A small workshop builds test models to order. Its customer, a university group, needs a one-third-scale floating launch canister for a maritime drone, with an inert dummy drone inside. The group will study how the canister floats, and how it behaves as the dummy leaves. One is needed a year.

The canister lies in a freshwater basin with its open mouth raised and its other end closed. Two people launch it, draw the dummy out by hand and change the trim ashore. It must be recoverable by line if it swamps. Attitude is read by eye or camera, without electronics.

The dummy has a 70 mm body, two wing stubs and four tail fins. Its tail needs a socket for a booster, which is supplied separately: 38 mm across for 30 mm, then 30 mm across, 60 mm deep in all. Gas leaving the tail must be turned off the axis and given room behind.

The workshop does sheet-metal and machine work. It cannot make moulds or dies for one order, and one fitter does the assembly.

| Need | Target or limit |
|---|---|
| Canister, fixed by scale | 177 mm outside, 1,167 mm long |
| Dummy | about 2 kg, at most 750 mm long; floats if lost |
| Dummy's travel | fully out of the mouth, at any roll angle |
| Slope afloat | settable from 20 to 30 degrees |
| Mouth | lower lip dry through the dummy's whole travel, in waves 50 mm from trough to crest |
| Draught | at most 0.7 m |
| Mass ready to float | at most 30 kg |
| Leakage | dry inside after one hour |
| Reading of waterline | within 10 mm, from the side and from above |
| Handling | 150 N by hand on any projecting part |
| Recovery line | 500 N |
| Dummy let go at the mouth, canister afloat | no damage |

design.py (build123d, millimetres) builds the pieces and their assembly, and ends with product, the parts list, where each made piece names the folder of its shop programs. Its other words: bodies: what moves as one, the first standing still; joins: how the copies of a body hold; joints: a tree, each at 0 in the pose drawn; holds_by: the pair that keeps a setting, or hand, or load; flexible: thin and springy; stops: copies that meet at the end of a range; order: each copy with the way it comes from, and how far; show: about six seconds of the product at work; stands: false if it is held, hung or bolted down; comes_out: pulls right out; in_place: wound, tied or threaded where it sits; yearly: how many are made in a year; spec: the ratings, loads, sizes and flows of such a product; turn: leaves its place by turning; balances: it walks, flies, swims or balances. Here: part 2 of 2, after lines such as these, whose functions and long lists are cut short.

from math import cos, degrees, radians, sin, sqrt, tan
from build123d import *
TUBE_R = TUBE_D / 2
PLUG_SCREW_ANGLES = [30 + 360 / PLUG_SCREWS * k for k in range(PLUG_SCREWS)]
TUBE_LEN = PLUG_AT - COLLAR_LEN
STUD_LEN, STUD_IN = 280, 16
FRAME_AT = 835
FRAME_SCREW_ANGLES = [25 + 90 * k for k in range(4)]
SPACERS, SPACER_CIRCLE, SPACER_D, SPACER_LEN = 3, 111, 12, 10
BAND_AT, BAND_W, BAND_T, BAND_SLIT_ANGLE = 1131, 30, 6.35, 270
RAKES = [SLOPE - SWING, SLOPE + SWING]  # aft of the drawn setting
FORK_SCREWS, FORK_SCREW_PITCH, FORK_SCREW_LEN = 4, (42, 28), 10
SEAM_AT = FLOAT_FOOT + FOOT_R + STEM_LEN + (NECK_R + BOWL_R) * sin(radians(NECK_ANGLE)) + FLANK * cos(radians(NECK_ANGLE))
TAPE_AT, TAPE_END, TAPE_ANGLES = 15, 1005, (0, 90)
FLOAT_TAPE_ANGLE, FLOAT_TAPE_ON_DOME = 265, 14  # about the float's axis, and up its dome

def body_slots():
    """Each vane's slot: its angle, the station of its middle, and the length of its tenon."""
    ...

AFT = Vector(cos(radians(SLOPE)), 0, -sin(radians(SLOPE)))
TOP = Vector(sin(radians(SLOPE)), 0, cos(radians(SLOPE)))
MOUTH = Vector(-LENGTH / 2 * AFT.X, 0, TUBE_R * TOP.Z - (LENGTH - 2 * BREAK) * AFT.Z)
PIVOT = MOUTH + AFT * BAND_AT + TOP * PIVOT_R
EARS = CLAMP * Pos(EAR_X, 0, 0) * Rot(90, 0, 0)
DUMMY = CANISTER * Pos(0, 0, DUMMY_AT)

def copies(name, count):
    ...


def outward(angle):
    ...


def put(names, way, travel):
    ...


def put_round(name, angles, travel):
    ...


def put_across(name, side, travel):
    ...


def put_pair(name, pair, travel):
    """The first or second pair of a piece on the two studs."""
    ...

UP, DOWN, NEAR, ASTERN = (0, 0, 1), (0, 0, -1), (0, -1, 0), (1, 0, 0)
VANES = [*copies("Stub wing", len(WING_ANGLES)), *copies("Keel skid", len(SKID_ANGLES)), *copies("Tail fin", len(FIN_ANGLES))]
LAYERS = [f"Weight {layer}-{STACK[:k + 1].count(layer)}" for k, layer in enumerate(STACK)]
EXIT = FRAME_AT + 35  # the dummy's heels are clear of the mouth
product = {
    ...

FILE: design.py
    "bodies": {
        "canister": ["Tube-1"],
        "float": ["Fork-1", *copies("Insert", FORK_SCREWS), *copies("Fork screw", FORK_SCREWS), "Float skin-1", "Float core-1", "Float cap-1", "Float tape-1"],
        "dummy": ["Dummy body-1", "Dummy nose-1", *VANES, "Adapter-1", "Adapter screw-1"],
    },
    "joins": [
        ["Stop ring-1", "Tube-1", "weld"],  # TIG stitches along its rear edge, before the collar goes on
        ["Collar-1", "Tube-1", "weld"],  # TIG, watertight all round and round the tab, which lies in the collar's pocket; a chill plug stands in the seal bore
        ["Key pin-1", "Plug-1", "press"],
        ["Buffer-1", "Ring frame-1", "glue"],  # contact cement
        *[[name, "Band-1", "weld"] for name in copies("Ear", 2)],  # TIG fillets on the sides and the back
        *[[name, "Band-1", "weld"] for name in copies("Lug", 2)],  # TIG fillets on both sides, tacked with the fork bolted on as their jig
        ["Liner-1", "Collar-1", "glue"],  # self-adhesive
        ["Band-1", "Liner-1", "clamp"],
        *[[name, "Tube-1", "glue"] for name in copies("Tube tape", len(TAPE_ANGLES))],  # self-adhesive
        ["Float tape-1", "Float skin-1", "glue"],  # self-adhesive
        *[[name, "Float skin-1", "press"] for name in copies("Insert", FORK_SCREWS)],  # knurled, and melted into their holes
        ["Float core-1", "Float skin-1", "glue"],  # epoxy
        ["Float cap-1", "Float skin-1", "glue"],  # epoxy, in the lap
        *[[name, "Dummy body-1", "glue"] for name in ["Dummy nose-1", *VANES]],  # ABS cement, thickened for the slots
    ],
    "joints": [
        # A setting: the cross bolts are slackened, the float is given its trim's rake, and they are tightened.
        {"name": "float swing", "type": "hinge", "on": "canister", "moves": "float", "at": list(PIVOT), "axis": [0, 1, 0], "range": RAKES, "holds_by": ["Fork-1", "Lug-1"]},
        # The model floats free through this stroke at each of its trims, with the lip dry; at 20 degrees in still water only.
        {"name": "dummy", "type": "turn-slide", "on": "canister", "moves": "dummy", "at": list(DUMMY.position), "axis": list(-AFT), "range": {"slide": [0, EXIT], "turn": [-180, 180]}, "comes_out": True},
    ],
    "stops": [
        *[{"joint": "float swing", "at": rake, "between": ["Fork-1", "Cross bolt-3"]} for rake in RAKES],
        {"joint": "dummy.slide", "at": 0, "between": ["Tail fin-1", "Buffer-1"]},
    ],
    "order": [
        {"put": ["Tube-1"]},
        put("Stop ring-1", AFT, TUBE_LEN - FRAME_AT + 20),  # sprung shut a little, and set by a gauge that bears on the tube's rear edge and keys on its tab
        put("Collar-1", AFT, 30),
        {"group": "deflector", "steps": [
            {"put": ["Ring frame-1"]},
            put("Buffer-1", -AFT, 20),
            put(copies("Spacer", SPACERS), -AFT, 20),
            put("Deflector-1", -AFT, 30),
            put(copies("Deflector screw", SPACERS), -AFT, 40)]},
        put("@deflector", -AFT, FRAME_AT + 30),  # a hand through the collar turns it by its spoke, until its lands drop into the notches
        *put_round("Screw seal", FRAME_SCREW_ANGLES, 10),
        *put_round("Frame screw", FRAME_SCREW_ANGLES, 20),
        {"group": "weight", "steps": [
            {"put": ["Plug-1"]},
            put("Vent seal-1", AFT, 60),
            put("Vent screw-1", AFT, 60),
            put("Eye bolt-1", AFT, 50),
            put("Key pin-1", TOP, 20),
            put("O-ring-1", -AFT, 70),
            put_pair("Weight stud", 1, 30),
            put_pair("Stud locknut", 1, STUD_LEN),
            put_pair("Stud locknut", 2, 180),
            put_pair("Stud nut", 1, 180),
            put_pair("Stud washer", 1, 180),
            *[put(name, -AFT, 180) for name in LAYERS],
            put_pair("Stud washer", 2, 50),
            put_pair("Stud nut", 2, 50)]},
        put("@weight", AFT, STUD_LEN + 100),  # slid in on its guides, with the tube lying level and chocked
        {"put": ["Liner-1"], "in_place": "wound"},  # a strip, laid once round the collar
        {"group": "clamp", "steps": [
            {"put": ["Band-1"]},
            put(copies("Ear", 2), outward(BAND_SLIT_ANGLE), 20),
            put(copies("Lug", 2), TOP, 20)]},
        put("@clamp", AFT, 70),  # sprung open a little, to pass over the liner
        put("Clamp bolt-1", Plane(EARS).z_dir, 60),
        put("Clamp nut-1", -Plane(EARS).z_dir, 15),
        *put_round("Plug screw", PLUG_SCREW_ANGLES, 20),
        *put_round("Tube tape", TAPE_ANGLES, 10),
        {"group": "float", "steps": [
            {"put": ["Float skin-1"]},
            put(copies("Insert", FORK_SCREWS), DOWN, 15),
            put("Float core-1", UP, 300),
            put("Float cap-1", UP, 100),
            put("Float tape-1", Vector(1, 0, 0).rotate(Axis.Z, FLOAT_TAPE_ANGLE), 50),
            put("Fork-1", DOWN, 20),
            put(copies("Fork screw", FORK_SCREWS), DOWN, 60)]},
        put("@float", UP, 50),
        *put_across("Cross washer", 1, 10),
        *put_across("Cross bolt", 1, 25),
        *put_across("Cross nut", -1, 12),
        {"group": "dummy", "steps": [
            {"put": ["Dummy body-1"]},
            put("Dummy nose-1", -AFT, 40),
            put("Adapter-1", AFT, 80),
            put("Adapter screw-1", AFT, 100),
            *[put(name, outward(slot[0]), 20) for name, slot in zip(VANES, body_slots())]]},
        put("@dummy", -AFT, EXIT),
    ],
    "show": [
        {"move": {"float swing": 45}, "seconds": 1.5},
        {"move": {"float swing": -12}, "seconds": 1.5},
        {"move": {"float swing": 0}, "seconds": 0.5},
        {"move": {"dummy.slide": EXIT}, "seconds": 2.5},
    ],
    # There are no drives, cables or boards: the water and the weights set the pose, and the tapes are read by eye.
    "balances": True,
    "stands": False,  # the water holds it up; ashore it is laid on its side
    "spec": {
        "grams": 23000,
        "loads": [
            *[{"on": "Float skin-1", "newtons": 150, "way": list(way), "at": list(PIVOT + (0, 0, SEAM_AT))} for way in (UP, NEAR, ASTERN)],  # a hand on the float's head
            {"on": "Eye bolt-1", "newtons": 500, "way": list(AFT)},  # the seal's drag and the weight stack, or the model hung full of water
            {"on": "Eye bolt-1", "newtons": 300, "way": list(TOP)},  # the line, as it lifts a sunk model's stern
            {"on": "Tube-1", "newtons": 100, "way": list(UP), "at": list(MOUTH - TOP * TUBE_R)},  # a hand under the mouth, as it is carried
            {"on": "Tail fin-1", "newtons": 150, "way": list(NEAR)},  # a hand, or a knock
        ],
    },
}
